**Hand-over after the visit: gripper for a classroom robot arm**

The customer sells small robot arms to schools and hobby builders. They have nothing to put on the wrist, and want a two-finger servo gripper to sell with each arm: 20,000 a year.

**What it must do**
- Hold anything from a playing card to a 48 mm box. Boxes must not squirt out, so the gripping faces stay parallel.
- Carry 800 g with the arm in any position. Take a friction of 0.3 at the work.
- Go from wide open to shut in under 0.5 s.
- Survive a pupil driving the servo to stall on a hard object.

**Limits**
- 130 g complete, servo included; the arm has little to spare.
- No more than 110 mm from wrist face to fingertips, and 120 mm wide with the jaws open.
- Works cost under 3 euros without the servo.

**What it must fit**
- *Wrist:* a flat round servo horn, 21 mm across, with two M3 tapped holes 14 mm apart, 2.5 mm of usable thread, and a centre screw whose head stands up 2.4 mm and is 5.6 mm across. The complete gripper must come on and off with a hand tool, without being stripped.
- *Servo:* the standard-size one they already stock. Case 40.8 x 20.1 mm, 54.5 mm over the ears, ear holes 4.4 mm at 48 to 49.5 x 10 mm depending on the batch, 25-tooth spline of 5.9 mm, 58 g. It gives 1.5 N m at stall and 0.5 N m steadily, turns at 350 degrees a second and has 180 degrees of travel.
- *Supply:* one 6 V feed, 2.5 A, with the usual 50 Hz servo pulse.

**Where it lives**
Indoors, dry, on a desk. Teachers will look after it with hand tools.

**Design reasoning**

**1. What the load asks of each jaw**

Two faces hold 0.8 kg at a friction of 0.3, so each presses with 0.8 x 9.81 / (2 x 0.3) = 13 N. The other case is the servo stalled on a hard object. One feed of 2.5 A supplies one servo at stall, and a second servo would add 58 g and break the 130 g limit. So one servo moves both fingers.

**2. Sliding fingers, not swinging ones**

A finger on a fixed pivot 55 mm below its grip would lean asin(24/55) = 26 degrees at a 48 mm opening, and a box would squirt out. The fingers therefore slide on a straight rail.

Two 4 mm steel rods, 103 mm long, weigh 20 g. Even without the moulded rail's 3 g, they take the 123.3 g gripper past 130 g, and their bushes cost money. The rail is moulded in one with the frame.

**3. Cranks and links, not racks**

- *Rack and pinion.* It would use the servo's full 180 degrees and press harder. But a rack must reach from its finger to the middle when open, so when shut it runs across the other finger's stem. It must pass in front of that stem, and its free end, 43 mm out, needs guides to stay in mesh.
- *Double crank.* A horn with two 17 mm arms pulls the fingers through two 26.5 mm links. The two sides are the same turned by half a turn, so the jaws centre the work. The links never lean more than asin(17/26.5) = 40 degrees from the rail.

The opening is 54 mm. The stroke takes 94 degrees of horn, or 94/350 = 0.27 s unloaded. A 2:1 gear would double the force but take 0.54 s, so the horn sits directly on the servo.

The finger pivots lie 16 mm behind the gripping faces. At the end of closing, with all play taken up, the horn clears the left stem by 0.5 mm. With 14 mm they would collide before the jaws pressed. The 0.5 mm allows for the parts' spring at the payload's grip, not at stall, where the horn may touch the stem. That clearance must be worked out before release, and the stem narrowed if it falls short.

**4. Keeping a tall finger from jamming**

The jaw presses 29 mm above the rail and the link pulls 25.5 mm below it, so the slider cocks. In that plane it binds at a friction of 20.4 / (2 x 25.5) = 0.40. The link's forward offset lowers this to an estimated 0.31, which nylon on ABS can reach when dry. The slider therefore has a grease pocket between two 5 mm lands, refilled from behind.

A longer slider would help, but outward it needs more rail at both ends, and ten millimetres more would make the gripper 2 x (43 + 19) = 124 mm wide. Inward, only 3 mm is left to the middle when shut.

The rail's top and front underside are canted 18 degrees, nearly square to the line from its crest to the link pin, so the slider cocks against one pair of faces.

Play of 0.28 mm over 19.8 mm between the lands' outer ends lets a finger tilt 0.82 degrees. The gripping faces are toed in 0.75 degrees at the tip to cancel most of this, so the tips meet first on a card.

**5. Horn torque against the servo**

- Without friction, 13 N a jaw needs up to 13.1 N x 41 mm = 0.54 N m at mid-stroke.
- Greased, at a friction of 0.1, the link pulls (1 + 0.2 x 28.8/20.4) / (1 - 0.2 x 25.5/20.4) = 1.7 times the jaw force. That makes 0.92 N m, and about 1 N m with the forward offset.
- This is two thirds of stall but twice the steady rating. Once the jaws stand, friction helps and about 0.3 N m holds the grip, so the controller must ease the servo back.

At stall a jaw can see 82 N before friction, near full opening.

**6. A flat frame round the servo**

The servo lies with its long side along the rail. Upright, it would add about 20 mm and break the 110 mm length.

The frame is a half-round plate 3 mm thick with a rim 6 mm deep. Its window, 41.2 x 20.5 mm, pilots the case within 0.2 mm a side. Ribs 8 mm high run on the back from the flange, under the window and up past its left end. Two seats 5 mm high set the servo back, so the horn's link pads come level with those on the stems.

The ear pilots are 48.8 mm apart. A 3.5 mm screw has 0.45 mm of room each way in a 4.4 mm hole, which covers 47.9 to 49.7 mm and so every batch.

**7. Pivots without bushes**

To hold the cost, the links turn on 4 mm journals moulded on horn and stems. In each journal a 2 x 8 tapping screw with a 5 mm washer head keeps the link on and runs 4.8 mm into the boss. At a stall force of 87 N a journal's root sees 87 x 1.6 / 6.1 = 23 MPa, leaving out the screw's help.

The links bow 4 mm toward the hub and pass over it. The horn screw's head is therefore sunk, and the hub stays 0.6 mm below them.

**8. A wrist joint reached from above**

The wrist horn goes on its own servo first, and its screw head lies in a recess in the flange. Two M3x4 button-head screws then go down through a 1.5 mm floor, leaving 2.5 mm for the thread. That is all the usable thread, and a screw may be 0.24 mm over length, so the floor must grow to 1.8 mm to keep it from bottoming. Their heads sit in open slots below the flange's upper face. The rib over the rear screw is notched for a stub key.

**9. Materials and moulds at 20,000 a year**

- **Base, links:** black ABS, injection moulded. It is light, tough and cheap.
- **Fingers, horn:** glass-filled nylon, injection moulded. At stall the horn's spline teeth press at about 34 MPa, too near ABS's yield, and the fingers' corners reach it. In ABS the two fingers would be 5.8 g lighter.
- **Base tool:** parts on the plate's middle plane and steps forward to the rail's crest. One slide forms the wrist face.
- **Finger tools:** open along the rail, which frees the channel. Two slides form the holes, journal and grease pocket. Left and right need separate tools, because one finger turned round would have its stem behind the plate.
- **Links and horn:** plain two-plate tools. One link serves both sides.

**10. Bought parts and lead**

- One servo, four 3.5 x 10 ear screws, one M3x5 horn screw, four pivot screws, silicone grease with PTFE. The two M3x4 wrist screws belong to the arm.
- The servo's three-wire lead runs behind the plate to the wrist, with slack for its turn.

**11. Assembly**

1. Put the servo in from behind and drive its four ear screws.
2. Slide the fingers on from the rail's ends, fill the grease pockets and run each finger along.
3. Power the servo to mid-stroke, then fit the horn and its screw.
4. Fit the links, bowed toward the hub, and four pivot screws.
5. Find both ends of the stroke slowly and store them. Spline steps are 14.4 degrees, so each unit differs.
6. Open the jaws, screw the gripper to the wrist and tie the lead.

For service, regrease from behind. Two pivot screws free a finger.

**12. Check against the brief**

| Target | Verdict |
|---|---|
| Card to 48 mm | Met: shuts fully, opens to 54 mm, 53.3 mm at the tips |
| Parallel faces | To be tested: the toe-in offsets the slider's tilt, not the finger's bending |
| 800 g, any position | To be tested: needs about 1 N m for a moment, then easing back |
| Under 0.5 s | Met unloaded, 0.27 s |
| 130 g | Met, 123.3 g |
| 110 mm long, 120 mm wide | Met: 98 mm, and 107 mm over the open jaws |
| Survives stall | Not met until the horn's clearance from the stem at stall is settled and the servo's fuse is chosen, as a lasting stall overheats it. The nylon fingers bear about twice the 35 to 45 MPa in their corners; they and the rail's front lip are to be tested |
| Wrist fit, removal complete | Fit not met until the floor under the wrist screws is thickened; removal to be tested: 11 mm between the rear screw's head and the servo takes only a 2 mm stub key |
| Stocked servo, one 6 V feed | Met: 2.5 A at stall, 103 of its 180 degrees with the squeeze, usual 50 Hz pulse |
| Hand-tool care, indoors | Met, if kept greased |
| 3 euros | Not costed; moulded rail and journals, and the shared link, serve it. Parts, assembly and the tools' share must be priced first |

**Weak spots still open**
- Within the steady 0.5 N m the gripper squeezes hard enough for only about 0.4 kg. A controller that never eases back will overheat the servo. Before release the servo's plus wire must therefore get a resettable fuse that ends a lasting stall and a lasting full squeeze; its rating has to be found by test, as it must pass 1 N m for a moment but not for good, and a trip lets go of the load. The customer must be asked whether such a drop is allowed. The model has no fuse yet.
- At stall near the stroke's ends I estimate 35 to 45 MPa in the corners of hooks and journals, about the yield of ABS. Stall is for mishaps, not for every cycle. To survive even those, the fingers are of the horn's glass-filled nylon, which bears about twice that stress; it makes them nearly a third heavier than ABS and leaves 6.7 g of the 130 g. Its friction and wear on the ABS rail have to be tested, as has the rail's front lip at stall, which takes the hooks' pull.
- With the arm level and the plate flat, I estimate at most 2.6 mm of sag at the grip under full payload.
- The sliders must not run dry.

design.py (build123d, millimetres) builds the pieces and their assembly, and ends with product, the parts list, where each made piece names the folder of its shop programs. Its other words: bodies: what moves as one, the first standing still; joints: a tree, each at 0 in the pose drawn; stops: copies that meet at the end of a range; loops: pins that close a linkage; cables: drawn only; order: each copy with the way it comes from, and how far; show: about six seconds of the product at work; stands: false if it is held, hung or bolted down; mounted: what a wall, door or bench holds; part_of: the larger machine; in_place: wound, tied or threaded where it sits; carries: the load of its use; yearly: how many are made in a year; spec: the ratings, loads, sizes and flows of such a product; drives: what moves each axis; tools: tool points with their payload.

FILE: design.py
"""G3 parallel gripper: one standard servo closes two moulded fingers through a double slider-crank."""
import math

from build123d import *


# Heights run up from the wrist flange; levels run forward (-y) from the plate's middle plane.
DRAFT = 0.5  # degrees, on the rail and the fingers
LEAN = math.tan(math.radians(DRAFT))

# Linkage
AXIS_Z = 24.5  # horn axis and finger pivots
CRANK = 17
LINK = 26.5
PIVOT_BACK = 16  # finger pivot behind the middle of the gripping face
OPENING = 54
HORN_ANGLE = 69  # from the rail, as it stands

# Base
PLATE_T = 3
PLATE_R = 51.3
PLATE_CENTRE_Z = 47
PLATE_TOP = 49  # inside the rail
PLATE_BLEND = 35  # radius from the arc into the flat at the flange
PLATE_FOOT_Z = 0.3  # the flange face stands proud of the rim
RIM_W = 2.5
RIM_T = 6
RIM_DRAFT = 2
RIM_EDGE = 0.6
ROOT_R = 0.6  # where rim, rail and flange meet the plate
RAIL_L = 103
RAIL_FRONT = 6  # level of the front of its T-shaped head
RAIL_BACK = 5.6
RAIL_T = 2.5  # at its front face
RAIL_TOP = 52
RAIL_CANT = 18  # degrees: the top and the front lip's underside stand square to the line to the link's pin, so the slider cocks against one pair of faces
RAIL_CREST = 4  # level at which the top begins to fall
RAIL_EDGE = 0.7
RAIL_BACK_EDGE = 0.6
RAIL_END_R = 0.4
CORNER_R = 0.4  # small inside corners of the fingers
WINDOW_L = 41.2  # takes a standard-size RC servo, case to 40.8 x 20.1, and pilots it within 0.2
WINDOW_H = 20.5
WINDOW_X = 10.2
WINDOW_R = 0.8
WINDOW_LEAD_IN = 0.5  # on the back
EAR_PITCH = (48.8, 10)  # takes standard-size RC servos, with ear holes of 4.4 from 48 to 49.5 apart
EAR_HOLE = 4
EAR_PILOT = 2.8  # behind the plate's middle, for a 3.5 tapping screw
RIB_SLOT_L = 56.4  # over both slots for the ears' ribs
RIB_SLOT_W = 2.4
SEAT_W = 17  # the two seats for the servo's ears, on the back
SEAT_END = 2  # wall beyond the slots
SEAT_H = 5  # brings the horn level with the stems
RIB_T = 2.2  # ribs on the back, from the flange round the window
RIB_H = 8
RIB_FOOT_X = 6  # on the flange, either side of the wrist screw
RIB_SILL_Z = 12.5  # the one under the window
KEY_NOTCH = (7, 5)  # width, depth: in that rib, over the rear wrist screw, for its key or driver
RIB_TOP_Z = 43  # the left one runs out under the slider
RIB_RUN_OUT = 12
LEAD_HOLE = 12
LEAD_HOLE_X = -31.2
SPARE_HOLE = 3
SPARE_X = (-40, 0, 20, 40)
SPARE_Z = 42
FLANGE_D = 21  # seats on the flat face of a 21 mm round servo horn, with two M3 screws into its tapped holes, 14 apart
FLANGE_T = 4.3
FLANGE_DRAFT = 2
FLANGE_HOLE = 3.2  # ISO 273 fine, M3
FLANGE_PITCH = 14
FLANGE_THROAT = 2.4  # the front hole is open to the rim
FLANGE_RECESS = 5.8  # round, to take the M3 pan head of the wrist horn's own screw
FLANGE_RECESS_DEPTH = 2.6
HEAD_SLOT_Z = 1.5  # floor of the slots that sink the wrist screws' heads below the horn; the front one opens through the flange's side
HEAD_SLOT_W = 6  # takes an M3 button head, ISO 7380

# Finger
SLIDER_L = 20.4
SLIDER_OUT = 9  # beyond the pivot: reaches the rail's end at full opening
SLIDER_LEVEL = 10.5  # face of slider and stem
SLIDER_Z = 44.7
SLIDER_EDGE = 0.7
CROWN = 2  # draft of the face of slider and stem, each way from the parting line
SLIDE_PLAY = 0.1  # a side, where the lands are tightest
HOOK_GAP = RIM_T + 0.4  # before the play: the hooks pass over the rim
LAND_L = 5  # the channel bears on a land at each end
GREASE_DEPTH = 0.5  # pocket round the rail between the lands, filled from the back
RAMP_Z = 50
NECK_FRONT = 9.3  # level at the jaw
NECK_BACK = 9.3
CLAW_BACK = 11  # the claws behind the rail are stout, to bear the servo's stall
CLAW_Z = 43.5
NECK_CORES = ((-6.2, -3, 55.4), (-1, 7, 54.2))  # from y, to y, floor; cored from both ends
NECK_CORE_TOP = 59.2
NECK_WEB = 2
STEM_W = 10
STEM_T = 4
STEM_ROOT_T = 6.5  # a channel that deepens toward the slider, on its back, to bear the servo's stall
STEM_ROOT_R = 1.5
STEM_GROOVE = (4, 29, 46.6)  # width, from z, to z
STEM_WALL = 3.2  # in front of the groove
JAW_ROOT = 59.6
JAW_TOP = 98
JAW_W = 26.4
JAW_TIP = 3.5
JAW_DEPTH = 19
JAW_HEEL = 3  # upright part of the outer side
JAW_HEEL_R = 3
JAW_SKIN = 3
JAW_FLOOR = 2.2  # root wall
JAW_WALL = 3.4  # behind the lands
JAW_CAP = 2  # wall under the tip
JAW_TOE = (0.75, 0.5)  # degrees inward at the tip and at the back: what the slider cocks in its play, so the faces grip parallel
NOTCH_W = 8.2
NOTCH_DEPTH = 1.8
NOTCH_Z = (69.6, 85.9)
JAW_HOLES = ((12, 10.8, 72.2), (3, 7.2, 83.8))  # diameter, distance behind the gripping face, height
CORE_R = 1  # corners of cored pockets

# Link and pivots
LINK_W = 8
LINK_T = 3
LINK_BOW = 4
LINK_EDGE = 0.4
LINK_PLAY = 0.2  # on the journal's diameter
LINK_END_PLAY = 0.2  # under the screw's head
SEAT_LEVEL = SLIDER_LEVEL + 0.3  # pads on stems and horn lift the links past the flange
JOURNAL_D = 4  # moulded on stem and horn
JOURNAL_L = LINK_T + LINK_END_PLAY
JOURNAL_ROOT_R = 0.25
BOSS_D = 4.6
BOSS_H = 5
STEM_PAD_D = 7
HORN_PAD_L = 2.5  # inward from the journal
PIVOT_SCREW = (2, 8, 3.3, 1.9)  # thread, length, head, head height
PIVOT_COLLAR = (5, 0.6)  # the head's washer: diameter, thickness
PILOT_D = 1.6  # the screw runs through the journal and 2.4 diameters into the plastic
LEAD_IN = 0.3  # at sockets, journals, eyes and the channel's mouths

# Servo of standard size with its fasteners and lead, the underside of its ears on z = 0
SERVO_L = 40.8
SERVO_W = 20.1
SERVO_UP = 10
SERVO_DOWN = 26.4
SERVO_EARS = 54.5
SERVO_EAR_T = 2.5
SERVO_EAR_PITCH = (48, 10)
SERVO_EAR_HOLE = 4.4
SERVO_EAR_SLIT = 2.4
SERVO_RIB = (1.5, 2)  # width, height at the case
SERVO_SEAMS = (-2.5, -21)
SERVO_COLLAR_D = 13
SERVO_COLLAR_H = 1.6
SERVO_COVER_D = 10
SERVO_COVER_X = -8
SERVO_SCREW_PITCH = (35, 14.6)  # the four screws that close the case
SERVO_SCREW_HEAD = 3.6
SERVO_GROMMET = (1.2, 4.4, 3)
SERVO_LEAD_Z = -23.5
SERVO_TORQUE = 1.5  # N m at stall, 6 V
SERVO_SPEED = 350  # degrees a second
SPLINE_D = 5.9  # 25T servo spline
SPLINE_ROOT = 5.4
SPLINE_TEETH = 25
SPLINE_H = 3.8
SPLINE_TOP = SERVO_UP + SERVO_COLLAR_H + SPLINE_H
SHAFT_SUNK = 2
SHAFT_TAP = 5
EAR_SCREW = (3.5, 10, 6.6, 2.9)
HORN_SCREW = (3, 5, 5.6, 2.4)
WIRE_D = 1.3
PLUG = (14, 7.8, 2.6)  # three-way servo plug
PLUG_PITCH = 2.54
PLUG_AT = (-15, 14, 9.5)
LEAD_LOOP = 17

# Horn, with the end of the servo's shaft on z = 0
HUB_D = 9
HUB_TOP = 3.8
SOCKET_DEPTH = 3.3
SOCKET_PLAY = 0.04
HUB_FLOOR = 1.2
HUB_HOLE = 3.2
HUB_RECESS = 6
HORN_DISC = 11.6
ARM_ROOT_W = 9.4
ARM_BLEND = 1.5
ARM_TOP = 3
ARM_T = 2.8
ARM_HOLE = 1.6
ARM_HOLES_AT = (7.5, 10.5)
HORN_DRAFT = 1
HORN_EDGE = 0.3
HORN_ROOT_R = 0.45

# Worked out
RAIL_Z = RAIL_TOP - RAIL_T
RAIL_FALL = math.tan(math.radians(RAIL_CANT))
RAIL_FOOT = RAIL_Z - RAIL_FRONT * RAIL_FALL
SLIDER_X = SLIDER_OUT - SLIDER_L / 2
GREASE_W = SLIDER_L - 2 * LAND_L
EAR_LEVEL = -(PLATE_T / 2 + SEAT_H + SERVO_EAR_T)
HORN_LEVEL = EAR_LEVEL + SPLINE_TOP
LINK_LEVEL = SEAT_LEVEL + LINK_END_PLAY / 2
HEAD_LEVEL = SEAT_LEVEL + JOURNAL_L
CRANK_X = CRANK * math.cos(math.radians(HORN_ANGLE))
CRANK_Z = CRANK * math.sin(math.radians(HORN_ANGLE))
LINK_TILT = math.degrees(math.asin(CRANK_Z / LINK))
PIVOT_X = CRANK_X + LINK * math.cos(math.radians(LINK_TILT))
GRIP_X = PIVOT_X - PIVOT_BACK
GRIP_Z = (JAW_ROOT + JAW_TOP) / 2
TIP_TOE, BACK_TOE = (math.tan(math.radians(a)) for a in JAW_TOE)
ON_BASE = (Align.CENTER, Align.CENTER, Align.MIN)
HANGING = (Align.CENTER, Align.CENTER, Align.MAX)


def horn_turn(gap):
    """Degrees from the drawn pose to this gap between the jaws; anticlockwise from the front closes."""
    x = gap / 2 + PIVOT_BACK
    return math.degrees(math.acos((x**2 + CRANK**2 - LINK**2) / (2 * x * CRANK))) - HORN_ANGLE


def stall_force(gap):
    """N along the rail on each finger when the servo stalls at this gap, before friction."""
    angle = math.radians(HORN_ANGLE + horn_turn(gap))
    tilt = math.asin(CRANK * math.sin(angle) / LINK)
    return 1000 * SERVO_TORQUE * math.cos(tilt) / (2 * CRANK * math.sin(angle + tilt))


def pin_turn(turn):
    """Degrees that a link swings on its crank pin while the horn turns from the drawn pose."""
    tilt = math.degrees(math.asin(CRANK * math.sin(math.radians(HORN_ANGLE + turn)) / LINK))
    return LINK_TILT - tilt - turn


def plate_outline(inset=0):
    """The half-round plate, flattened at the flange; it ends inside the rail."""
    with BuildSketch() as outline:
        with Locations((0, PLATE_CENTRE_Z)):
            Circle(PLATE_R - inset)
        with Locations((0, PLATE_FOOT_Z + inset)):
            Rectangle(2 * RAIL_L, PLATE_TOP - PLATE_FOOT_Z - inset, align=(Align.CENTER, Align.MIN), mode=Mode.INTERSECT)
        fillet(outline.vertices().group_by(Axis.Y)[0], PLATE_BLEND - inset)
    return outline.sketch


def servo_window():
    """The window for the servo's case, with the slots for its ears' ribs."""
    with BuildSketch() as window:
        with Locations((WINDOW_X, AXIS_Z)):
            RectangleRounded(WINDOW_L, WINDOW_H, WINDOW_R)
            RectangleRounded(RIB_SLOT_L, RIB_SLOT_W, RIB_SLOT_W / 4)
    return window.sketch


def plate_openings():
    """The window and the plain holes through the plate."""
    with BuildSketch() as openings:
        add(servo_window())
        with Locations((LEAD_HOLE_X, AXIS_Z)):
            Circle(LEAD_HOLE / 2)
        with Locations(*[(x, SPARE_Z) for x in SPARE_X]):
            Circle(SPARE_HOLE / 2)
    return openings.sketch


def rail_section(play=0):
    """The head of the T, seen along the rail; play widens it for the channel."""
    rear_top = RAIL_TOP - (RAIL_BACK + RAIL_CREST) * RAIL_FALL
    with BuildSketch() as section:
        Polygon((-RAIL_FRONT, RAIL_Z), (0, RAIL_FOOT), (RAIL_BACK, RAIL_FOOT + RAIL_BACK * LEAN), (RAIL_BACK, rear_top),
                (-RAIL_CREST, RAIL_TOP), (-RAIL_FRONT, RAIL_TOP - (RAIL_FRONT - RAIL_CREST) * LEAN), align=None)
        fillet(section.vertices().group_by(Axis.X)[0], RAIL_EDGE)
        fillet(section.vertices().group_by(Axis.X)[-1], RAIL_BACK_EDGE)
        if play:
            offset(amount=play, kind=Kind.INTERSECTION)
    return section.sketch


def rail_blank():
    """Its ends are rounded to lead the sliders on, and drafted each way from the crest."""
    end, reach = RAIL_L / 2, 2 * RAIL_FRONT
    with BuildPart(mode=Mode.PRIVATE) as rail:
        extrude(Plane.YZ * rail_section(), end, both=True)
        fillet([e for face in rail.faces().filter_by(Plane.YZ) for e in face.edges()], RAIL_END_R)
        with BuildSketch():
            side = [(end - reach * LEAN, -RAIL_CREST - reach), (end, -RAIL_CREST), (end - reach * LEAN, reach - RAIL_CREST)]
            Polygon(*side, *[(-x, y) for x, y in reversed(side)], align=None)
        extrude(amount=JAW_TOP, mode=Mode.INTERSECT)
    return rail.part


def back_ribs():
    """Ribs on the plate's back: up from the flange, under the window, and past the seats toward the rail."""
    left = WINDOW_X - (RIB_SLOT_L + RIB_T) / 2 - SEAT_END / 4
    sill_end, foot_z = WINDOW_X + EAR_PITCH[0] / 2, FLANGE_T / 2
    runs = [((left, RIB_SILL_Z), (left, RIB_TOP_Z)), ((left, RIB_SILL_Z), (sill_end, RIB_SILL_Z)),
            ((-RIB_FOOT_X, foot_z), (left, RIB_SILL_Z)), ((RIB_FOOT_X, foot_z), (sill_end, RIB_SILL_Z)),
            *[((x, foot_z), (x, RIB_SILL_Z)) for x in (-RIB_FOOT_X, RIB_FOOT_X)]]
    with BuildPart(mode=Mode.PRIVATE) as ribs:
        for start, end in runs:
            with BuildSketch(Plane.XZ.offset(-PLATE_T / 2)):
                SlotCenterPoint((Vector(start) + Vector(end)) / 2, end, RIB_T)
            extrude(amount=-RIB_H, taper=DRAFT)
        split(bisect_by=Plane((0, PLATE_T / 2 + RIB_H, RIB_TOP_Z - RIB_RUN_OUT), z_dir=(0, -RIB_RUN_OUT, 1 - RIB_H)))

        # Way for the rear wrist screw's key
        width, depth = KEY_NOTCH
        with BuildSketch(Plane.XY.offset(RIB_SILL_Z)):
            with Locations((0, PLATE_T / 2 + RIB_H)):
                SlotOverall(2 * depth, width, rotation=90)
        extrude(amount=RIB_T, both=True, mode=Mode.SUBTRACT)
    return ribs.part


def window_lead_in(depth, length, height):
    """Chamfers a mouth of the window that lies so far behind the plate's middle."""
    with BuildPart(mode=Mode.PRIVATE) as mouth:
        with BuildSketch(Plane.XZ.offset(WINDOW_LEAD_IN - depth)):
            with Locations((WINDOW_X, AXIS_Z)):
                Rectangle(length, height)
        extrude(amount=-WINDOW_LEAD_IN, taper=-45)
    return mouth.part


def ear_pilot():
    """Pilot for an ear screw, from the plate's middle down to the seat's face."""
    pilot, depth = EAR_PILOT / 2, PLATE_T / 2 + SEAT_H
    mouth = pilot + depth * LEAN
    with BuildPart(mode=Mode.PRIVATE) as hole:
        with BuildSketch(Plane.XZ):
            Polygon((0, 0), (0, -depth), (mouth + LEAD_IN, -depth), (mouth, LEAD_IN - depth), (pilot, 0), align=None)
        revolve(axis=Axis.Z)
    return hole.part


def make_base():
    with BuildPart() as base:
        # Plate with a raised rim; the rim behind is like the one in front
        extrude(Plane.XZ * plate_outline(), RIM_T / 2, taper=RIM_DRAFT)
        fillet(base.edges().group_by(Axis.Y)[0].filter_by(lambda e: e.center().Z < RAIL_FOOT), RIM_EDGE)
        extrude(Plane.XZ.offset(PLATE_T / 2) * plate_outline(RIM_W), RIM_T / 2, mode=Mode.SUBTRACT)
        mirror(about=Plane.XZ)

        # Rail and wrist flange
        add(rail_blank())
        fillet([e for face in base.faces().filter_by(Plane.XZ).sort_by(SortBy.AREA)[-2:] for e in face.edges()], ROOT_R)
        add(flange_blank())
        fillet(base.edges().filter_by(Axis.X).sort_by_distance((0, -PLATE_T / 2, FLANGE_T))[0], ROOT_R)

        # Seats for the servo's ears, ribs, and the openings
        with BuildSketch(Plane.XZ.offset(-PLATE_T / 2)):
            with Locations((WINDOW_X, AXIS_Z)):
                RectangleRounded(RIB_SLOT_L + 2 * SEAT_END, SEAT_W, CORE_R)
            add(servo_window(), mode=Mode.SUBTRACT)
        extrude(amount=-SEAT_H, taper=DRAFT)
        add(back_ribs())
        extrude(Plane.XZ * plate_openings(), PLATE_T / 2, both=True, mode=Mode.SUBTRACT)
        add(window_lead_in(PLATE_T / 2, WINDOW_L - 4 * WINDOW_R, WINDOW_H - 0.1), mode=Mode.SUBTRACT)
        add(window_lead_in(PLATE_T / 2 + SEAT_H, WINDOW_L, WINDOW_H - 1), mode=Mode.SUBTRACT)
        with Locations(*[level(0) * spot for spot in EAR_SPOTS]):
            Cylinder(EAR_HOLE / 2, PLATE_T, align=ON_BASE, mode=Mode.SUBTRACT)
            add(ear_pilot(), mode=Mode.SUBTRACT)

        # The wrist's holes, and the slots for its screws' heads
        with Locations((0, -FLANGE_PITCH / 2), (0, FLANGE_PITCH / 2)):
            Cylinder(FLANGE_HOLE / 2, FLANGE_T, align=ON_BASE, mode=Mode.SUBTRACT)
        Cylinder(FLANGE_RECESS / 2, FLANGE_RECESS_DEPTH, align=ON_BASE, mode=Mode.SUBTRACT)
        with Locations((0, -FLANGE_D / 2)):
            Box(FLANGE_THROAT, FLANGE_D - FLANGE_PITCH, HEAD_SLOT_Z, align=ON_BASE, mode=Mode.SUBTRACT)
        with BuildSketch(Plane.XY.offset(HEAD_SLOT_Z)):
            with PolarLocations(FLANGE_PITCH, 2, start_angle=90):
                SlotCenterToCenter(FLANGE_PITCH, HEAD_SLOT_W)
        extrude(amount=FLANGE_T - HEAD_SLOT_Z, mode=Mode.SUBTRACT)
    return base.part


def flange_blank():
    """The wrist flange; its upper face falls away from the plate for draft."""
    edge = FLANGE_T - FLANGE_D * math.tan(math.radians(FLANGE_DRAFT))
    with BuildPart(mode=Mode.PRIVATE) as flange:
        Cylinder(FLANGE_D / 2, 2 * FLANGE_T, align=ON_BASE)
        with BuildSketch(Plane.YZ):
            Polygon((-FLANGE_D, 0), (FLANGE_D, 0), (FLANGE_D, edge), (0, FLANGE_T), (-FLANGE_D, edge), align=None)
        extrude(amount=FLANGE_D, both=True, mode=Mode.INTERSECT)
    return flange.part


def journal():
    """A link turns on it; it stands on z = 0."""
    radius = JOURNAL_D / 2
    with BuildPart(mode=Mode.PRIVATE) as pin:
        with BuildSketch(Plane.XZ):
            Polygon((0, 0), (radius + JOURNAL_ROOT_R, 0), (radius + JOURNAL_ROOT_R, JOURNAL_ROOT_R), (radius, JOURNAL_ROOT_R),
                    (radius, JOURNAL_L - LEAD_IN), (radius - LEAD_IN, JOURNAL_L), (0, JOURNAL_L), align=None)
            with Locations((radius + JOURNAL_ROOT_R, JOURNAL_ROOT_R)):
                Circle(JOURNAL_ROOT_R, mode=Mode.SUBTRACT)
        revolve(axis=Axis.Z)
    return pin.part


def pivot_hole():
    """Pilot for a pivot's screw, through journal and boss."""
    pilot = PILOT_D / 2
    with BuildPart(mode=Mode.PRIVATE) as hole:
        with BuildSketch(Plane.XZ):
            Polygon((0, JOURNAL_L), (0, -BOSS_H), (pilot, -BOSS_H), (pilot, JOURNAL_L - LEAD_IN), (pilot + LEAD_IN, JOURNAL_L), align=None)
        revolve(axis=Axis.Z)
    return hole.part


def channel_section(play):
    """The room for the rail, and the gap between the hooks."""
    with BuildSketch() as section:
        add(rail_section(play))
        with Locations((0, RAIL_Z - RAIL_T / 4)):
            Rectangle(HOOK_GAP + 2 * play, SLIDER_L, align=(Align.CENTER, Align.MAX))
    return section.sketch


def slider_half(length):
    """Slider, neck and stem, from the parting along the stem's middle to one end."""
    top, crown = JAW_ROOT + JAW_FLOOR / 3, math.tan(math.radians(CROWN))
    deepening = (STEM_ROOT_T - STEM_T) / (SLIDER_Z - AXIS_Z)
    with BuildPart(mode=Mode.PRIVATE) as slider:
        with BuildSketch(Plane.YZ):
            Polygon((-SLIDER_LEVEL, SLIDER_Z), (0, SLIDER_Z), (0, CLAW_Z), (CLAW_BACK, CLAW_Z), (CLAW_BACK, RAMP_Z),
                    (NECK_BACK, top), (-NECK_FRONT, top), (-SLIDER_LEVEL, RAMP_Z), align=None)
        extrude(amount=length, taper=DRAFT)

        # Stem, crowned by its draft and blended into the slider
        with BuildSketch(Plane.XZ):
            with Locations((0, AXIS_Z)):
                Circle(STEM_W / 2)
                Rectangle(STEM_W, SLIDER_Z + 1 - AXIS_Z, align=(Align.CENTER, Align.MIN))
            split(bisect_by=Plane.YZ)
        stem = extrude(amount=SLIDER_LEVEL, mode=Mode.PRIVATE)
        split(stem, Plane((0, STEM_T - SLIDER_LEVEL, AXIS_Z), z_dir=(-crown, -1, deepening)), mode=Mode.ADD)
        split(bisect_by=Plane((0, -SLIDER_LEVEL, 0), z_dir=(-crown, 1, 0)))
        fillet(slider.edges().sort_by_distance((STEM_W / 2, STEM_ROOT_T / 2 - SLIDER_LEVEL, SLIDER_Z))[0], STEM_ROOT_R)
        front = slider.edges().filter_by(lambda e: e.center().Y < 1 - NECK_FRONT and e.center().X > 0.1 and abs(e.tangent_at().Y) < 0.5)
        fillet(front.filter_by(lambda e: e.center().X > length - 0.1 or e.center().Z < SLIDER_Z + 0.2), SLIDER_EDGE)

        # Channel, drafted toward the chamfer at its mouth
        plays = [(x, SLIDE_PLAY + (x - length + LAND_L) * LEAN) for x in (0, length - LEAD_IN)] + [(length, SLIDE_PLAY + LEAD_IN)]
        loft([Plane.YZ.offset(x) * channel_section(play) for x, play in plays], ruled=True, mode=Mode.SUBTRACT)

        # The neck is cored out from each end to a middle web, either side of a wall just behind the rail's crest
        with BuildSketch(Plane.YZ.offset(length)):
            for start, end, floor in NECK_CORES:
                with Locations((start, floor)):
                    RectangleRounded(end - start, NECK_CORE_TOP - floor, CORE_R, align=Align.MIN)
        extrude(amount=NECK_WEB / 2 - length, taper=DRAFT, mode=Mode.SUBTRACT)
        fillet(slider.edges().filter_by(lambda e: abs(e.center().X - NECK_WEB / 2) < 0.01), CORNER_R)
    return slider.part


def stem_groove():
    """Cored into the stem's back."""
    width, low, high = STEM_GROOVE
    with BuildPart(mode=Mode.PRIVATE) as groove:
        with BuildSketch(Plane.XZ.offset(SLIDER_LEVEL - STEM_WALL)):
            with Locations((0, (low + high) / 2)):
                SlotOverall(high - low, width, rotation=90)
        extrude(amount=-STEM_ROOT_T, taper=-DRAFT)
        fillet(groove.edges().group_by(Axis.Y)[0], CORE_R)
    return groove.part


def grease_pocket():
    """The room round the rail between the lands, run out through the slider's back between its two claws."""
    front, back = -RAIL_FRONT - GREASE_DEPTH, CLAW_BACK + 1
    top, foot, rise = RAIL_TOP + GREASE_DEPTH, RAIL_FOOT - GREASE_DEPTH, (back - front) * LEAN
    with BuildPart(mode=Mode.PRIVATE) as pocket:
        with BuildSketch(Plane.YZ) as section:
            Polygon((front, foot - front * RAIL_FALL), (0, foot), (0, CLAW_Z - 1), (back, CLAW_Z - 1), (back, top + rise), (front, top), align=None)
            fillet(section.vertices().group_by(Axis.X)[0], RAIL_EDGE + GREASE_DEPTH)
        extrude(amount=GREASE_W, both=True)
        with BuildSketch():
            Polygon((-GREASE_W / 2, front), (GREASE_W / 2, front), (GREASE_W / 2 + rise, back), (-GREASE_W / 2 - rise, back), align=None)
        extrude(amount=JAW_TOP, mode=Mode.INTERSECT)
    return pocket.part


def jaw_outline():
    """The jaw from the front; the finger's pivot lies on x = 0."""
    grip, heel = -PIVOT_BACK, JAW_W - PIVOT_BACK
    stock = grip - NOTCH_DEPTH / 2  # the toe-in is cut from this
    with BuildSketch() as outline:
        Polygon((stock, JAW_ROOT - stock * LEAN), (0, JAW_ROOT), (heel, JAW_ROOT + heel * LEAN), (heel, JAW_ROOT + JAW_HEEL),
                (grip + JAW_TIP, JAW_TOP), (stock, JAW_TOP - (grip + JAW_TIP - stock) * LEAN), align=None)
        fillet(outline.vertices().group_by(Axis.X)[-1].sort_by(Axis.Y)[-1], JAW_HEEL_R)
        with Locations(*[(grip, z) for z in NOTCH_Z]):
            RectangleRounded(2 * NOTCH_DEPTH, NOTCH_W, CORNER_R, mode=Mode.SUBTRACT)
    return outline.sketch


def jaw_pocket():
    """The room between the jaw's skins, open toward the sloping side."""
    low, high = JAW_ROOT + JAW_FLOOR, JAW_TOP - JAW_CAP
    with BuildPart(mode=Mode.PRIVATE) as pocket:
        with BuildSketch(Plane.YZ.offset(JAW_W - PIVOT_BACK)):
            with Locations((0, (low + high) / 2)):
                RectangleRounded(JAW_DEPTH - 2 * JAW_SKIN + JAW_W * LEAN, high - low, CORE_R)
        extrude(amount=JAW_WALL - JAW_W, taper=DRAFT)
        fillet(pocket.edges().group_by(Axis.X)[0], CORE_R / 2)
    return pocket.part


def make_right_finger():
    seat = Plane.XZ.offset(SEAT_LEVEL).location * Pos(0, AXIS_Z)
    with BuildPart() as finger:
        # Jaw, its gripping face toed in
        extrude(Plane.XZ * jaw_outline(), JAW_DEPTH / 2, both=True)
        split(bisect_by=Plane((-PIVOT_BACK, 0, GRIP_Z), z_dir=(1, BACK_TOE, TIP_TOE)))
        add(jaw_pocket(), mode=Mode.SUBTRACT)
        with BuildSketch(Plane.XZ):
            for d, back, z in JAW_HOLES:
                with Locations((back - PIVOT_BACK, z)):
                    Circle(d / 2)
        extrude(amount=JAW_DEPTH, both=True, mode=Mode.SUBTRACT)

        # Slider and stem
        add(slider_half(SLIDER_OUT))
        add(mirror(slider_half(SLIDER_L - SLIDER_OUT), about=Plane.YZ, mode=Mode.PRIVATE))
        add(Pos(SLIDER_X, 0) * grease_pocket(), mode=Mode.SUBTRACT)
        add(stem_groove(), mode=Mode.SUBTRACT)

        # Pivot
        with Locations(seat):
            Cylinder(STEM_PAD_D / 2, STEM_T / 2, align=HANGING)
            Cylinder(BOSS_D / 2, BOSS_H, align=HANGING)
            add(journal())
            add(pivot_hole(), mode=Mode.SUBTRACT)
    return finger.part


def make_left_finger():
    return mirror(make_right_finger(), about=Plane.YZ)


def make_link():
    with BuildPart() as link:
        with BuildSketch():
            with BuildLine(mode=Mode.PRIVATE) as spine:
                ThreePointArc((0, 0), (LINK / 2, -LINK_BOW), (LINK, 0))
            SlotArc(spine.edge(), LINK_W)
        extrude(amount=LINK_T, dir=(0, 0, 1))
        fillet(link.edges().group_by(Axis.Z)[-1], LINK_EDGE)
        eye = (JOURNAL_D + LINK_PLAY) / 2
        with Locations(Rot(X=180), Pos(LINK, 0) * Rot(X=180)):
            CounterSinkHole(eye, eye + LEAD_IN, counter_sink_angle=90)
    return link.part


def spline_outline(play=0):
    """The 25T servo spline; play widens it for the socket."""
    radii = (SPLINE_D / 2 + play, SPLINE_ROOT / 2 + play)
    with BuildSketch() as spline:
        Polygon(*[Vector(radii[k % 2], 0).rotate(Axis.Z, 180 * k / SPLINE_TEETH) for k in range(2 * SPLINE_TEETH)], align=None)
    return spline.sketch


def make_horn():
    seat, underside = SEAT_LEVEL - HORN_LEVEL, ARM_TOP - ARM_T
    with BuildPart() as horn:
        # Two tapered arms on a disc
        with BuildSketch(Plane.XY.offset(underside)) as arms:
            Polygon((0, ARM_ROOT_W / 2), (-CRANK, BOSS_D / 2), (-CRANK, -BOSS_D / 2), (0, -ARM_ROOT_W / 2),
                    (CRANK, -BOSS_D / 2), (CRANK, BOSS_D / 2), align=None)
            Circle(HORN_DISC / 2)
            fillet(arms.vertices().filter_by(lambda v: abs(v.X) < HORN_DISC / 2 and abs(v.Y) > ARM_HOLE), ARM_BLEND)
            with Locations(*[(way * r, 0) for r in ARM_HOLES_AT for way in (1, -1)]):
                Circle(ARM_HOLE / 2, mode=Mode.SUBTRACT)
        extrude(amount=ARM_T)

        # Hub, with a rounded ring round the screw's recess
        with BuildSketch(Plane.XY.offset(underside)):
            Circle(HUB_D / 2)
        extrude(amount=-underside - SOCKET_DEPTH, taper=HORN_DRAFT)
        with Locations((0, 0, underside)):
            Cylinder(HUB_D / 2, HUB_TOP - underside, align=ON_BASE)
        with Locations((0, 0, HUB_TOP)):
            CounterBoreHole(HUB_HOLE / 2, HUB_RECESS / 2, HUB_TOP - HUB_FLOOR)
        fillet(horn.edges().group_by(Axis.Z)[-1], HORN_EDGE)
        roots = horn.edges().filter_by(GeomType.CIRCLE).filter_by(lambda e: abs(e.radius - HUB_D / 2) < 0.01 and underside - 0.01 < e.center().Z < ARM_TOP + 0.01)
        fillet(roots, HORN_ROOT_R)

        # Spline socket with its lead-in
        extrude(spline_outline(SOCKET_PLAY), -SOCKET_DEPTH, mode=Mode.SUBTRACT)
        with Locations((0, 0, -SOCKET_DEPTH)):
            Cone(SPLINE_D / 2 + LEAD_IN, SPLINE_D / 2 - LEAD_IN, 2 * LEAD_IN, align=ON_BASE, mode=Mode.SUBTRACT)

        # Crank bosses, with the links' pads and journals
        with BuildSketch(Plane.XY.offset(seat)):
            with GridLocations(2 * CRANK - HORN_PAD_L, 0, 2, 1):
                SlotCenterToCenter(HORN_PAD_L, JOURNAL_D)
        extrude(amount=ARM_TOP - seat)
        with Locations((CRANK, 0, seat), (-CRANK, 0, seat)):
            Cylinder(BOSS_D / 2, BOSS_H, align=HANGING)
            add(journal())
            add(pivot_hole(), mode=Mode.SUBTRACT)
    return horn.part


def make_grease():
    """Fills the slider's pocket over the rail and round its front lip."""
    with BuildPart() as grease:
        add(grease_pocket())
        split(bisect_by=Plane.XZ.offset(RAIL_BACK_EDGE - RAIL_BACK))
        extrude(Plane.YZ * channel_section(SLIDE_PLAY), GREASE_W, both=True, mode=Mode.SUBTRACT)
        split(bisect_by=Plane.XY.offset(RAIL_FOOT + SLIDE_PLAY))
    return grease.part


def make_pan_screw(d, length, head_d, head_h, pointed=False, collar=None):
    """Pan head with a cross recess; a self-tapper has a point, a washer head a collar."""
    point, tip = (0.8 * d, 0.1 * d) if pointed else (0.12 * d, 0.38 * d)
    with BuildPart() as screw:
        Cylinder(head_d / 2, head_h, align=ON_BASE)
        fillet(screw.edges().group_by(Axis.Z)[-1], 0.55 * head_h)
        if collar:
            Cylinder(collar[0] / 2, collar[1], align=ON_BASE)
            fillet(screw.edges().filter_by(GeomType.CIRCLE).group_by(SortBy.RADIUS)[-1].sort_by(Axis.Z)[-1], collar[1] / 2)
        with BuildSketch(Plane.XY.offset(head_h)):
            Rectangle(0.55 * head_d, 0.13 * head_d)
            Rectangle(0.13 * head_d, 0.55 * head_d)
        extrude(amount=-0.6 * head_h, mode=Mode.SUBTRACT)
        Cylinder(d / 2, length - point, align=HANGING)
        with Locations((0, 0, -length)):
            Cone(tip, d / 2, point, align=ON_BASE)
    return screw.part


def make_servo_case():
    """Holds the motor, four spur stages, output bearing, potentiometer and control board."""
    middle, collar_top = -WINDOW_X, SERVO_UP + SERVO_COLLAR_H
    with BuildPart() as case:
        with Locations((middle, 0, -SERVO_DOWN)):
            Box(SERVO_L, SERVO_W, SERVO_UP + SERVO_DOWN, align=ON_BASE)
        fillet(case.edges().filter_by(Axis.Z), 1)
        chamfer(case.edges().group_by(Axis.Z)[0] + case.edges().group_by(Axis.Z)[-1], 0.5)

        # Seams between lid, middle and floor
        for z in SERVO_SEAMS:
            with BuildSketch(Plane.XY.offset(z)):
                with Locations((middle, 0)):
                    Rectangle(SERVO_L + 1, SERVO_W + 1)
                    RectangleRounded(SERVO_L - 0.5, SERVO_W - 0.5, 0.8, mode=Mode.SUBTRACT)
            extrude(amount=0.25, mode=Mode.SUBTRACT)

        # Slotted ears and their ribs
        with BuildSketch():
            with Locations((middle, 0)):
                RectangleRounded(SERVO_EARS, SERVO_W - 1, 1)
                with GridLocations(*SERVO_EAR_PITCH, 2, 2):
                    Circle(SERVO_EAR_HOLE / 2, mode=Mode.SUBTRACT)
                with GridLocations(SERVO_EARS, SERVO_EAR_PITCH[1], 2, 2):
                    Rectangle(SERVO_EARS - SERVO_EAR_PITCH[0], SERVO_EAR_SLIT, mode=Mode.SUBTRACT)
        extrude(amount=SERVO_EAR_T)
        with BuildSketch(Plane.XZ):
            with Locations((middle, SERVO_EAR_T)):
                Polygon((-SERVO_EARS / 2, 0), (SERVO_EARS / 2, 0), (SERVO_L / 2, SERVO_RIB[1]), (-SERVO_L / 2, SERVO_RIB[1]), align=None)
        extrude(amount=SERVO_RIB[0] / 2, both=True)

        # Collar, gear cover and the output's bore
        with BuildSketch(Plane.XY.offset(SERVO_UP)):
            Circle(SERVO_COLLAR_D / 2)
            with Locations((SERVO_COVER_X, 0)):
                Circle(SERVO_COVER_D / 2)
        extrude(amount=SERVO_COLLAR_H)
        with Locations((0, 0, collar_top)):
            Hole(SPLINE_D / 2 + 0.05, SHAFT_SUNK)

        # Heads of the case screws, and the lead's grommet
        with BuildSketch(Plane.XY.offset(-SERVO_DOWN)):
            with Locations((middle, 0)):
                with GridLocations(*SERVO_SCREW_PITCH, 2, 2):
                    Circle(SERVO_SCREW_HEAD / 2 + 0.2)
                    Circle(SERVO_SCREW_HEAD / 2, mode=Mode.SUBTRACT)
                    Rectangle(2, 0.5)
                    Rectangle(0.5, 2)
        extrude(amount=1, mode=Mode.SUBTRACT)
        with Locations((middle + SERVO_L / 2, 0, SERVO_LEAD_Z)):
            Box(*SERVO_GROMMET, align=(Align.MIN, Align.CENTER, Align.CENTER))
    return case.part


def make_servo_output():
    with BuildPart() as output:
        with Locations((0, 0, SPLINE_TOP - SPLINE_H)):
            Cylinder(SPLINE_D / 2, SHAFT_SUNK, align=HANGING)
        extrude(Plane.XY.offset(SPLINE_TOP) * spline_outline(), -SPLINE_H)
        with Locations((0, 0, SPLINE_TOP)):
            Hole(HORN_SCREW[0] / 2, SHAFT_TAP)
    return output.part


def make_servo_plug():
    """The wires enter at x = 0; the contacts open toward +x."""
    length, width, height = PLUG
    with BuildPart() as plug:
        Box(length, height, width, align=(Align.MIN, Align.CENTER, Align.CENTER))
        chamfer(plug.edges().filter_by(Axis.X).group_by(Axis.Y)[-1], 0.6)  # keys it one way round
        with BuildSketch(Plane.YZ.offset(length)):
            with GridLocations(0, PLUG_PITCH, 1, 3):
                Rectangle(1, 1)
        extrude(amount=-length / 2, mode=Mode.SUBTRACT)
    return plug.part


def level(forward):
    """On the horn's axis, facing the front."""
    return Plane.XZ.location * Pos(0, AXIS_Z, forward)


SERVO_PLACE = level(EAR_LEVEL) * Rot(Z=180)
EAR_SPOTS = [Pos(WINDOW_X + i * EAR_PITCH[0] / 2, j * EAR_PITCH[1] / 2) for i in (-1, 1) for j in (-1, 1)]
PIVOT_SPOTS = [Pos(CRANK_X, CRANK_Z), Pos(-CRANK_X, -CRANK_Z), Pos(PIVOT_X, 0), Pos(-PIVOT_X, 0)]
LINK_SPOT = Pos(CRANK_X, CRANK_Z) * Rot(Z=-LINK_TILT)

if __name__ == "__main__":
    link, grease = make_link(), make_grease()
    pivot_screw, ear_screw = make_pan_screw(*PIVOT_SCREW, pointed=True, collar=PIVOT_COLLAR), make_pan_screw(*EAR_SCREW, pointed=True)
    assembly = Compound(children=[
        Location() * make_base(),  # Base-1
        Pos(PIVOT_X, 0, 0) * make_right_finger(),  # Right finger-1
        Pos(-PIVOT_X, 0, 0) * make_left_finger(),  # Left finger-1
        *[Pos(way * (PIVOT_X + SLIDER_X), 0, 0) * grease for way in (1, -1)],  # Grease
        level(HORN_LEVEL) * Rot(Z=HORN_ANGLE) * make_horn(),  # Horn-1
        *[level(LINK_LEVEL) * Rot(Z=turn) * LINK_SPOT * link for turn in (0, 180)],  # Link
        *[level(HEAD_LEVEL) * spot * pivot_screw for spot in PIVOT_SPOTS],  # Pivot screw
        SERVO_PLACE * make_servo_case(),  # Servo case-1
        level(EAR_LEVEL) * Rot(Z=HORN_ANGLE) * make_servo_output(),  # Servo output-1
        level(HORN_LEVEL + HUB_FLOOR) * make_pan_screw(*HORN_SCREW),  # Horn screw-1
        *[level(EAR_LEVEL) * spot * Rot(X=180) * ear_screw for spot in EAR_SPOTS],  # Ear screw
        Pos(PLUG_AT) * make_servo_plug(),  # Servo plug-1
    ])


def copies(name, count):
    return [f"{name}-{n + 1}" for n in range(count)]


def wire(k, colour):
    """One wire of the flat lead: out of the grommet, round a loop behind the plate, into the plug."""
    x, y, z = WINDOW_X - SERVO_L / 2 - SERVO_GROMMET[0], -EAR_LEVEL - SERVO_LEAD_Z, AXIS_Z + k * WIRE_D
    return {"d": WIRE_D, "finish": f"{colour} plastic", "through": [
        ["frame", [x, y, z], [-1, 0, 0]],
        ["frame", [x - LEAD_LOOP, (y + PLUG_AT[1]) / 2, (AXIS_Z + PLUG_AT[2]) / 2 + k * WIRE_D], [0, -1, -0.4]],
        ["frame", [PLUG_AT[0], PLUG_AT[1], PLUG_AT[2] + k * PLUG_PITCH], [1, 0, 0]]]}


SERVO = "hobby servo standard 58 g, metal gears, 25T spline, 1.5 N m at 6 V, 2.5 A at stall"
FRONT, BEHIND = [0, -1, 0], [0, 1, 0]
TIP_LEAD = (JAW_TOP - GRIP_Z) * TIP_TOE + JAW_DEPTH / 2 * BACK_TOE  # the toe-in puts a tip this far ahead of its face's middle
TAKE_UP = (GRIP_Z - AXIS_Z) * TIP_TOE + (SEAT_LEVEL + JOURNAL_L / 2) * BACK_TOE + LINK_PLAY / math.cos(math.asin(CRANK / LINK))  # play of slider and pins, at a finger
SPRING = 0.3  # a finger and its link give at most this much at the payload's grip
# At SHUT the tips touch; the controller goes on to PINCH, where the play is taken up and the faces press flat on each other.
OPEN, SHUT, PINCH = horn_turn(OPENING), horn_turn(2 * TIP_LEAD), horn_turn(-2 * (TAKE_UP + SPRING))
PIN_RANGE = [pin_turn(PINCH), pin_turn(OPEN)]
SLIDE_RANGE = [-GRIP_X - TAKE_UP - SPRING, OPENING / 2 - GRIP_X]
PAYLOAD = 0.8  # kg
GRIP_FORCE = PAYLOAD * 9.81 / (2 * 0.3)  # N on each jaw to hold it, with a friction of 0.3
STALL_FORCE = max(stall_force(gap - 2 * TAKE_UP) for gap in (0, OPENING))  # greatest on the thinnest and the widest work

product = {
    "name": "G3 parallel servo gripper",
    "yearly": 20000,
    "pieces": {
        "Base": {"folder": "base", "material": "ABS", "finish": "black plastic"},
        "Right finger": {"folder": "right_finger", "material": "PA6-GF30", "finish": "black plastic"},
        "Left finger": {"folder": "left_finger", "material": "PA6-GF30", "finish": "black plastic"},
        "Link": {"folder": "link", "material": "ABS", "finish": "black plastic"},
        "Horn": {"folder": "horn", "material": "PA6-GF30", "finish": "black plastic"},
        "Pivot screw": {"bought": "tapping screw for plastics 2 x 8, washer head 5, cross recess, yellow zinc", "material": "steel", "finish": "brass", "grams": 0.3,
                        "threads": [{"male": True, "d": PIVOT_SCREW[0], "pitch": -0.9, "from": [0, 0, 0], "to": [0, 0, -PIVOT_SCREW[1]]}]},
        "Grease": {"bought": "silicone grease with PTFE, for plastics, NLGI 2", "material": "silicone grease", "finish": "white", "grams": 0.1},
        "Servo case": {"bought": SERVO, "material": "PA6-GF30", "finish": "black plastic", "grams": 57},
        "Servo output": {"bought": SERVO, "material": "brass", "finish": "brass", "grams": 1,
                         "threads": [{"male": False, "d": 3, "pitch": 0.5, "from": [0, 0, SPLINE_TOP], "to": [0, 0, SPLINE_TOP - SHAFT_TAP]}]},
        "Servo plug": {"bought": "servo plug, 3-way, 2.54 mm pitch, 3 A, on the servo's lead", "material": "PA6", "finish": "black plastic", "grams": 0.6},
        "Horn screw": {"bought": "ISO7045 M3x5", "finish": "blackened steel"},  # with a nylon locking patch
        "Ear screw": {"bought": "TAPPING 3.5x10", "finish": "blackened steel"},
    },
    "bodies": {
        "frame": ["Base-1"],
        "horn": ["Horn-1", "Servo output-1", "Horn screw-1", *copies("Pivot screw", 2)],
        "right link": ["Link-1"],
        "left link": ["Link-2"],
        "right finger": ["Right finger-1", "Grease-1", "Pivot screw-3"],
        "left finger": ["Left finger-1", "Grease-2", "Pivot screw-4"],
    },
    "joints": [
        {"name": "grip", "type": "hinge", "on": "frame", "moves": "horn", "at": [0, -HORN_LEVEL, AXIS_Z], "axis": FRONT, "range": [OPEN, PINCH]},
        {"name": "right crank pin", "type": "hinge", "on": "horn", "moves": "right link", "at": [CRANK_X, -LINK_LEVEL, AXIS_Z + CRANK_Z], "axis": FRONT, "range": PIN_RANGE},
        {"name": "left crank pin", "type": "hinge", "on": "horn", "moves": "left link", "at": [-CRANK_X, -LINK_LEVEL, AXIS_Z - CRANK_Z], "axis": FRONT, "range": PIN_RANGE},
        # The sliders run in their grease at a friction of 0.1, and bind only above 0.31.
        {"name": "right slide", "type": "slide", "on": "frame", "moves": "right finger", "at": [PIVOT_X, 0, RAIL_TOP], "axis": [1, 0, 0], "range": SLIDE_RANGE},
        {"name": "left slide", "type": "slide", "on": "frame", "moves": "left finger", "at": [-PIVOT_X, 0, RAIL_TOP], "axis": [-1, 0, 0], "range": SLIDE_RANGE},
    ],
    "loops": [
        {"between": ["right link", "right finger"], "at": [PIVOT_X, -LINK_LEVEL, AXIS_Z], "axis": FRONT},
        {"between": ["left link", "left finger"], "at": [-PIVOT_X, -LINK_LEVEL, AXIS_Z], "axis": FRONT},
    ],
    "stops": [{"joint": "grip", "at": SHUT, "between": ["Right finger-1", "Left finger-1"]}],
    # In steady use a servo gives a third of its stall torque. Squeezing the full payload takes 1 N m for a moment, against the rail's friction;
    # the controller then eases the servo back to its rating, as the same friction now helps and 0.3 N m keeps the grip.
    "drives": [{"joint": "grip", "by": ["Servo case-1", "Servo output-1"], "rated": SERVO_TORQUE / 3, "peak": SERVO_TORQUE, "speed": SERVO_SPEED, "brake": False}],
    "tools": [{"on": "Right finger-1", "at": [GRIP_X, 0, GRIP_Z], "payload_kg": PAYLOAD}],
    # One supply: 6 V, 2.5 A at stall, from the arm's servo controller; red is plus, brown is ground.
    # Motor: driven by the H-bridge on the servo's own board. Encoder: the servo's potentiometer, read by the same board.
    # Command: pulses of 0.9 to 2.1 ms at 50 Hz on the orange wire. No brake or stop button: cutting the supply ends the squeeze.
    "cables": [wire(-1, "brown"), wire(0, "red"), wire(1, "orange")],
    "order": [
        {"put": ["Base-1"]},
        {"put": ["Servo case-1", "Servo output-1", "Servo plug-1"], "from": BEHIND, "travel": 30},
        {"put": copies("Ear screw", 4), "from": BEHIND, "travel": 45},
        {"put": ["Right finger-1"], "from": [1, 0, 0], "travel": 45},
        {"put": ["Left finger-1"], "from": [-1, 0, 0], "travel": 45},
        {"put": copies("Grease", 2), "in_place": "poured"},  # through the ports; then each finger is run along the rail
        {"put": ["Horn-1"], "from": FRONT, "travel": 15},
        {"put": ["Horn screw-1"], "from": FRONT, "travel": 15},
        {"put": copies("Link", 2), "from": FRONT, "travel": 10},
        {"put": copies("Pivot screw", 4), "from": FRONT, "travel": 15},
    ],
    "show": [
        {"move": {"grip": OPEN}, "seconds": 1},
        {"move": {"grip": horn_turn(30)}, "seconds": 1},
        {"move": {"grip": horn_turn(30)}, "seconds": 0.6},
        {"move": {"grip": OPEN}, "seconds": 0.8},
        {"move": {"grip": SHUT}, "seconds": 1.6},
        {"move": {"grip": 0}, "seconds": 1},
    ],
    "stands": False,
    "mounted": ["Base-1"],  # by the arm's two screws ISO 7380 M3x4, driven down through the flange into the wrist's horn
    "part_of": "robot arm",
    # The payload with the fingers upright, and with the arm level: plate flat, then plate on edge.
    "carries": [{"on": ["Right finger-1", "Left finger-1"], "newtons": PAYLOAD * 9.81, "way": way} for way in ([0, 0, -1], BEHIND, [1, 0, 0])],
    "spec": {
        "size": [RAIL_L, None, JAW_TOP], "grams": 123.3, "volts": 6,
        "work": [{"drive": "grip", "by": "motor", "out": "right slide", "travel": OPENING / 2, "newtons": 2 * GRIP_FORCE, "rated": 1000 * SERVO_TORQUE / 3}],
        "loads": [{"on": "Right finger-1", "newtons": STALL_FORCE, "way": [1, 0, 0], "at": [GRIP_X, 0, GRIP_Z]},
                  {"on": "Left finger-1", "newtons": STALL_FORCE, "way": [-1, 0, 0], "at": [-GRIP_X, 0, GRIP_Z]}],
    },
}
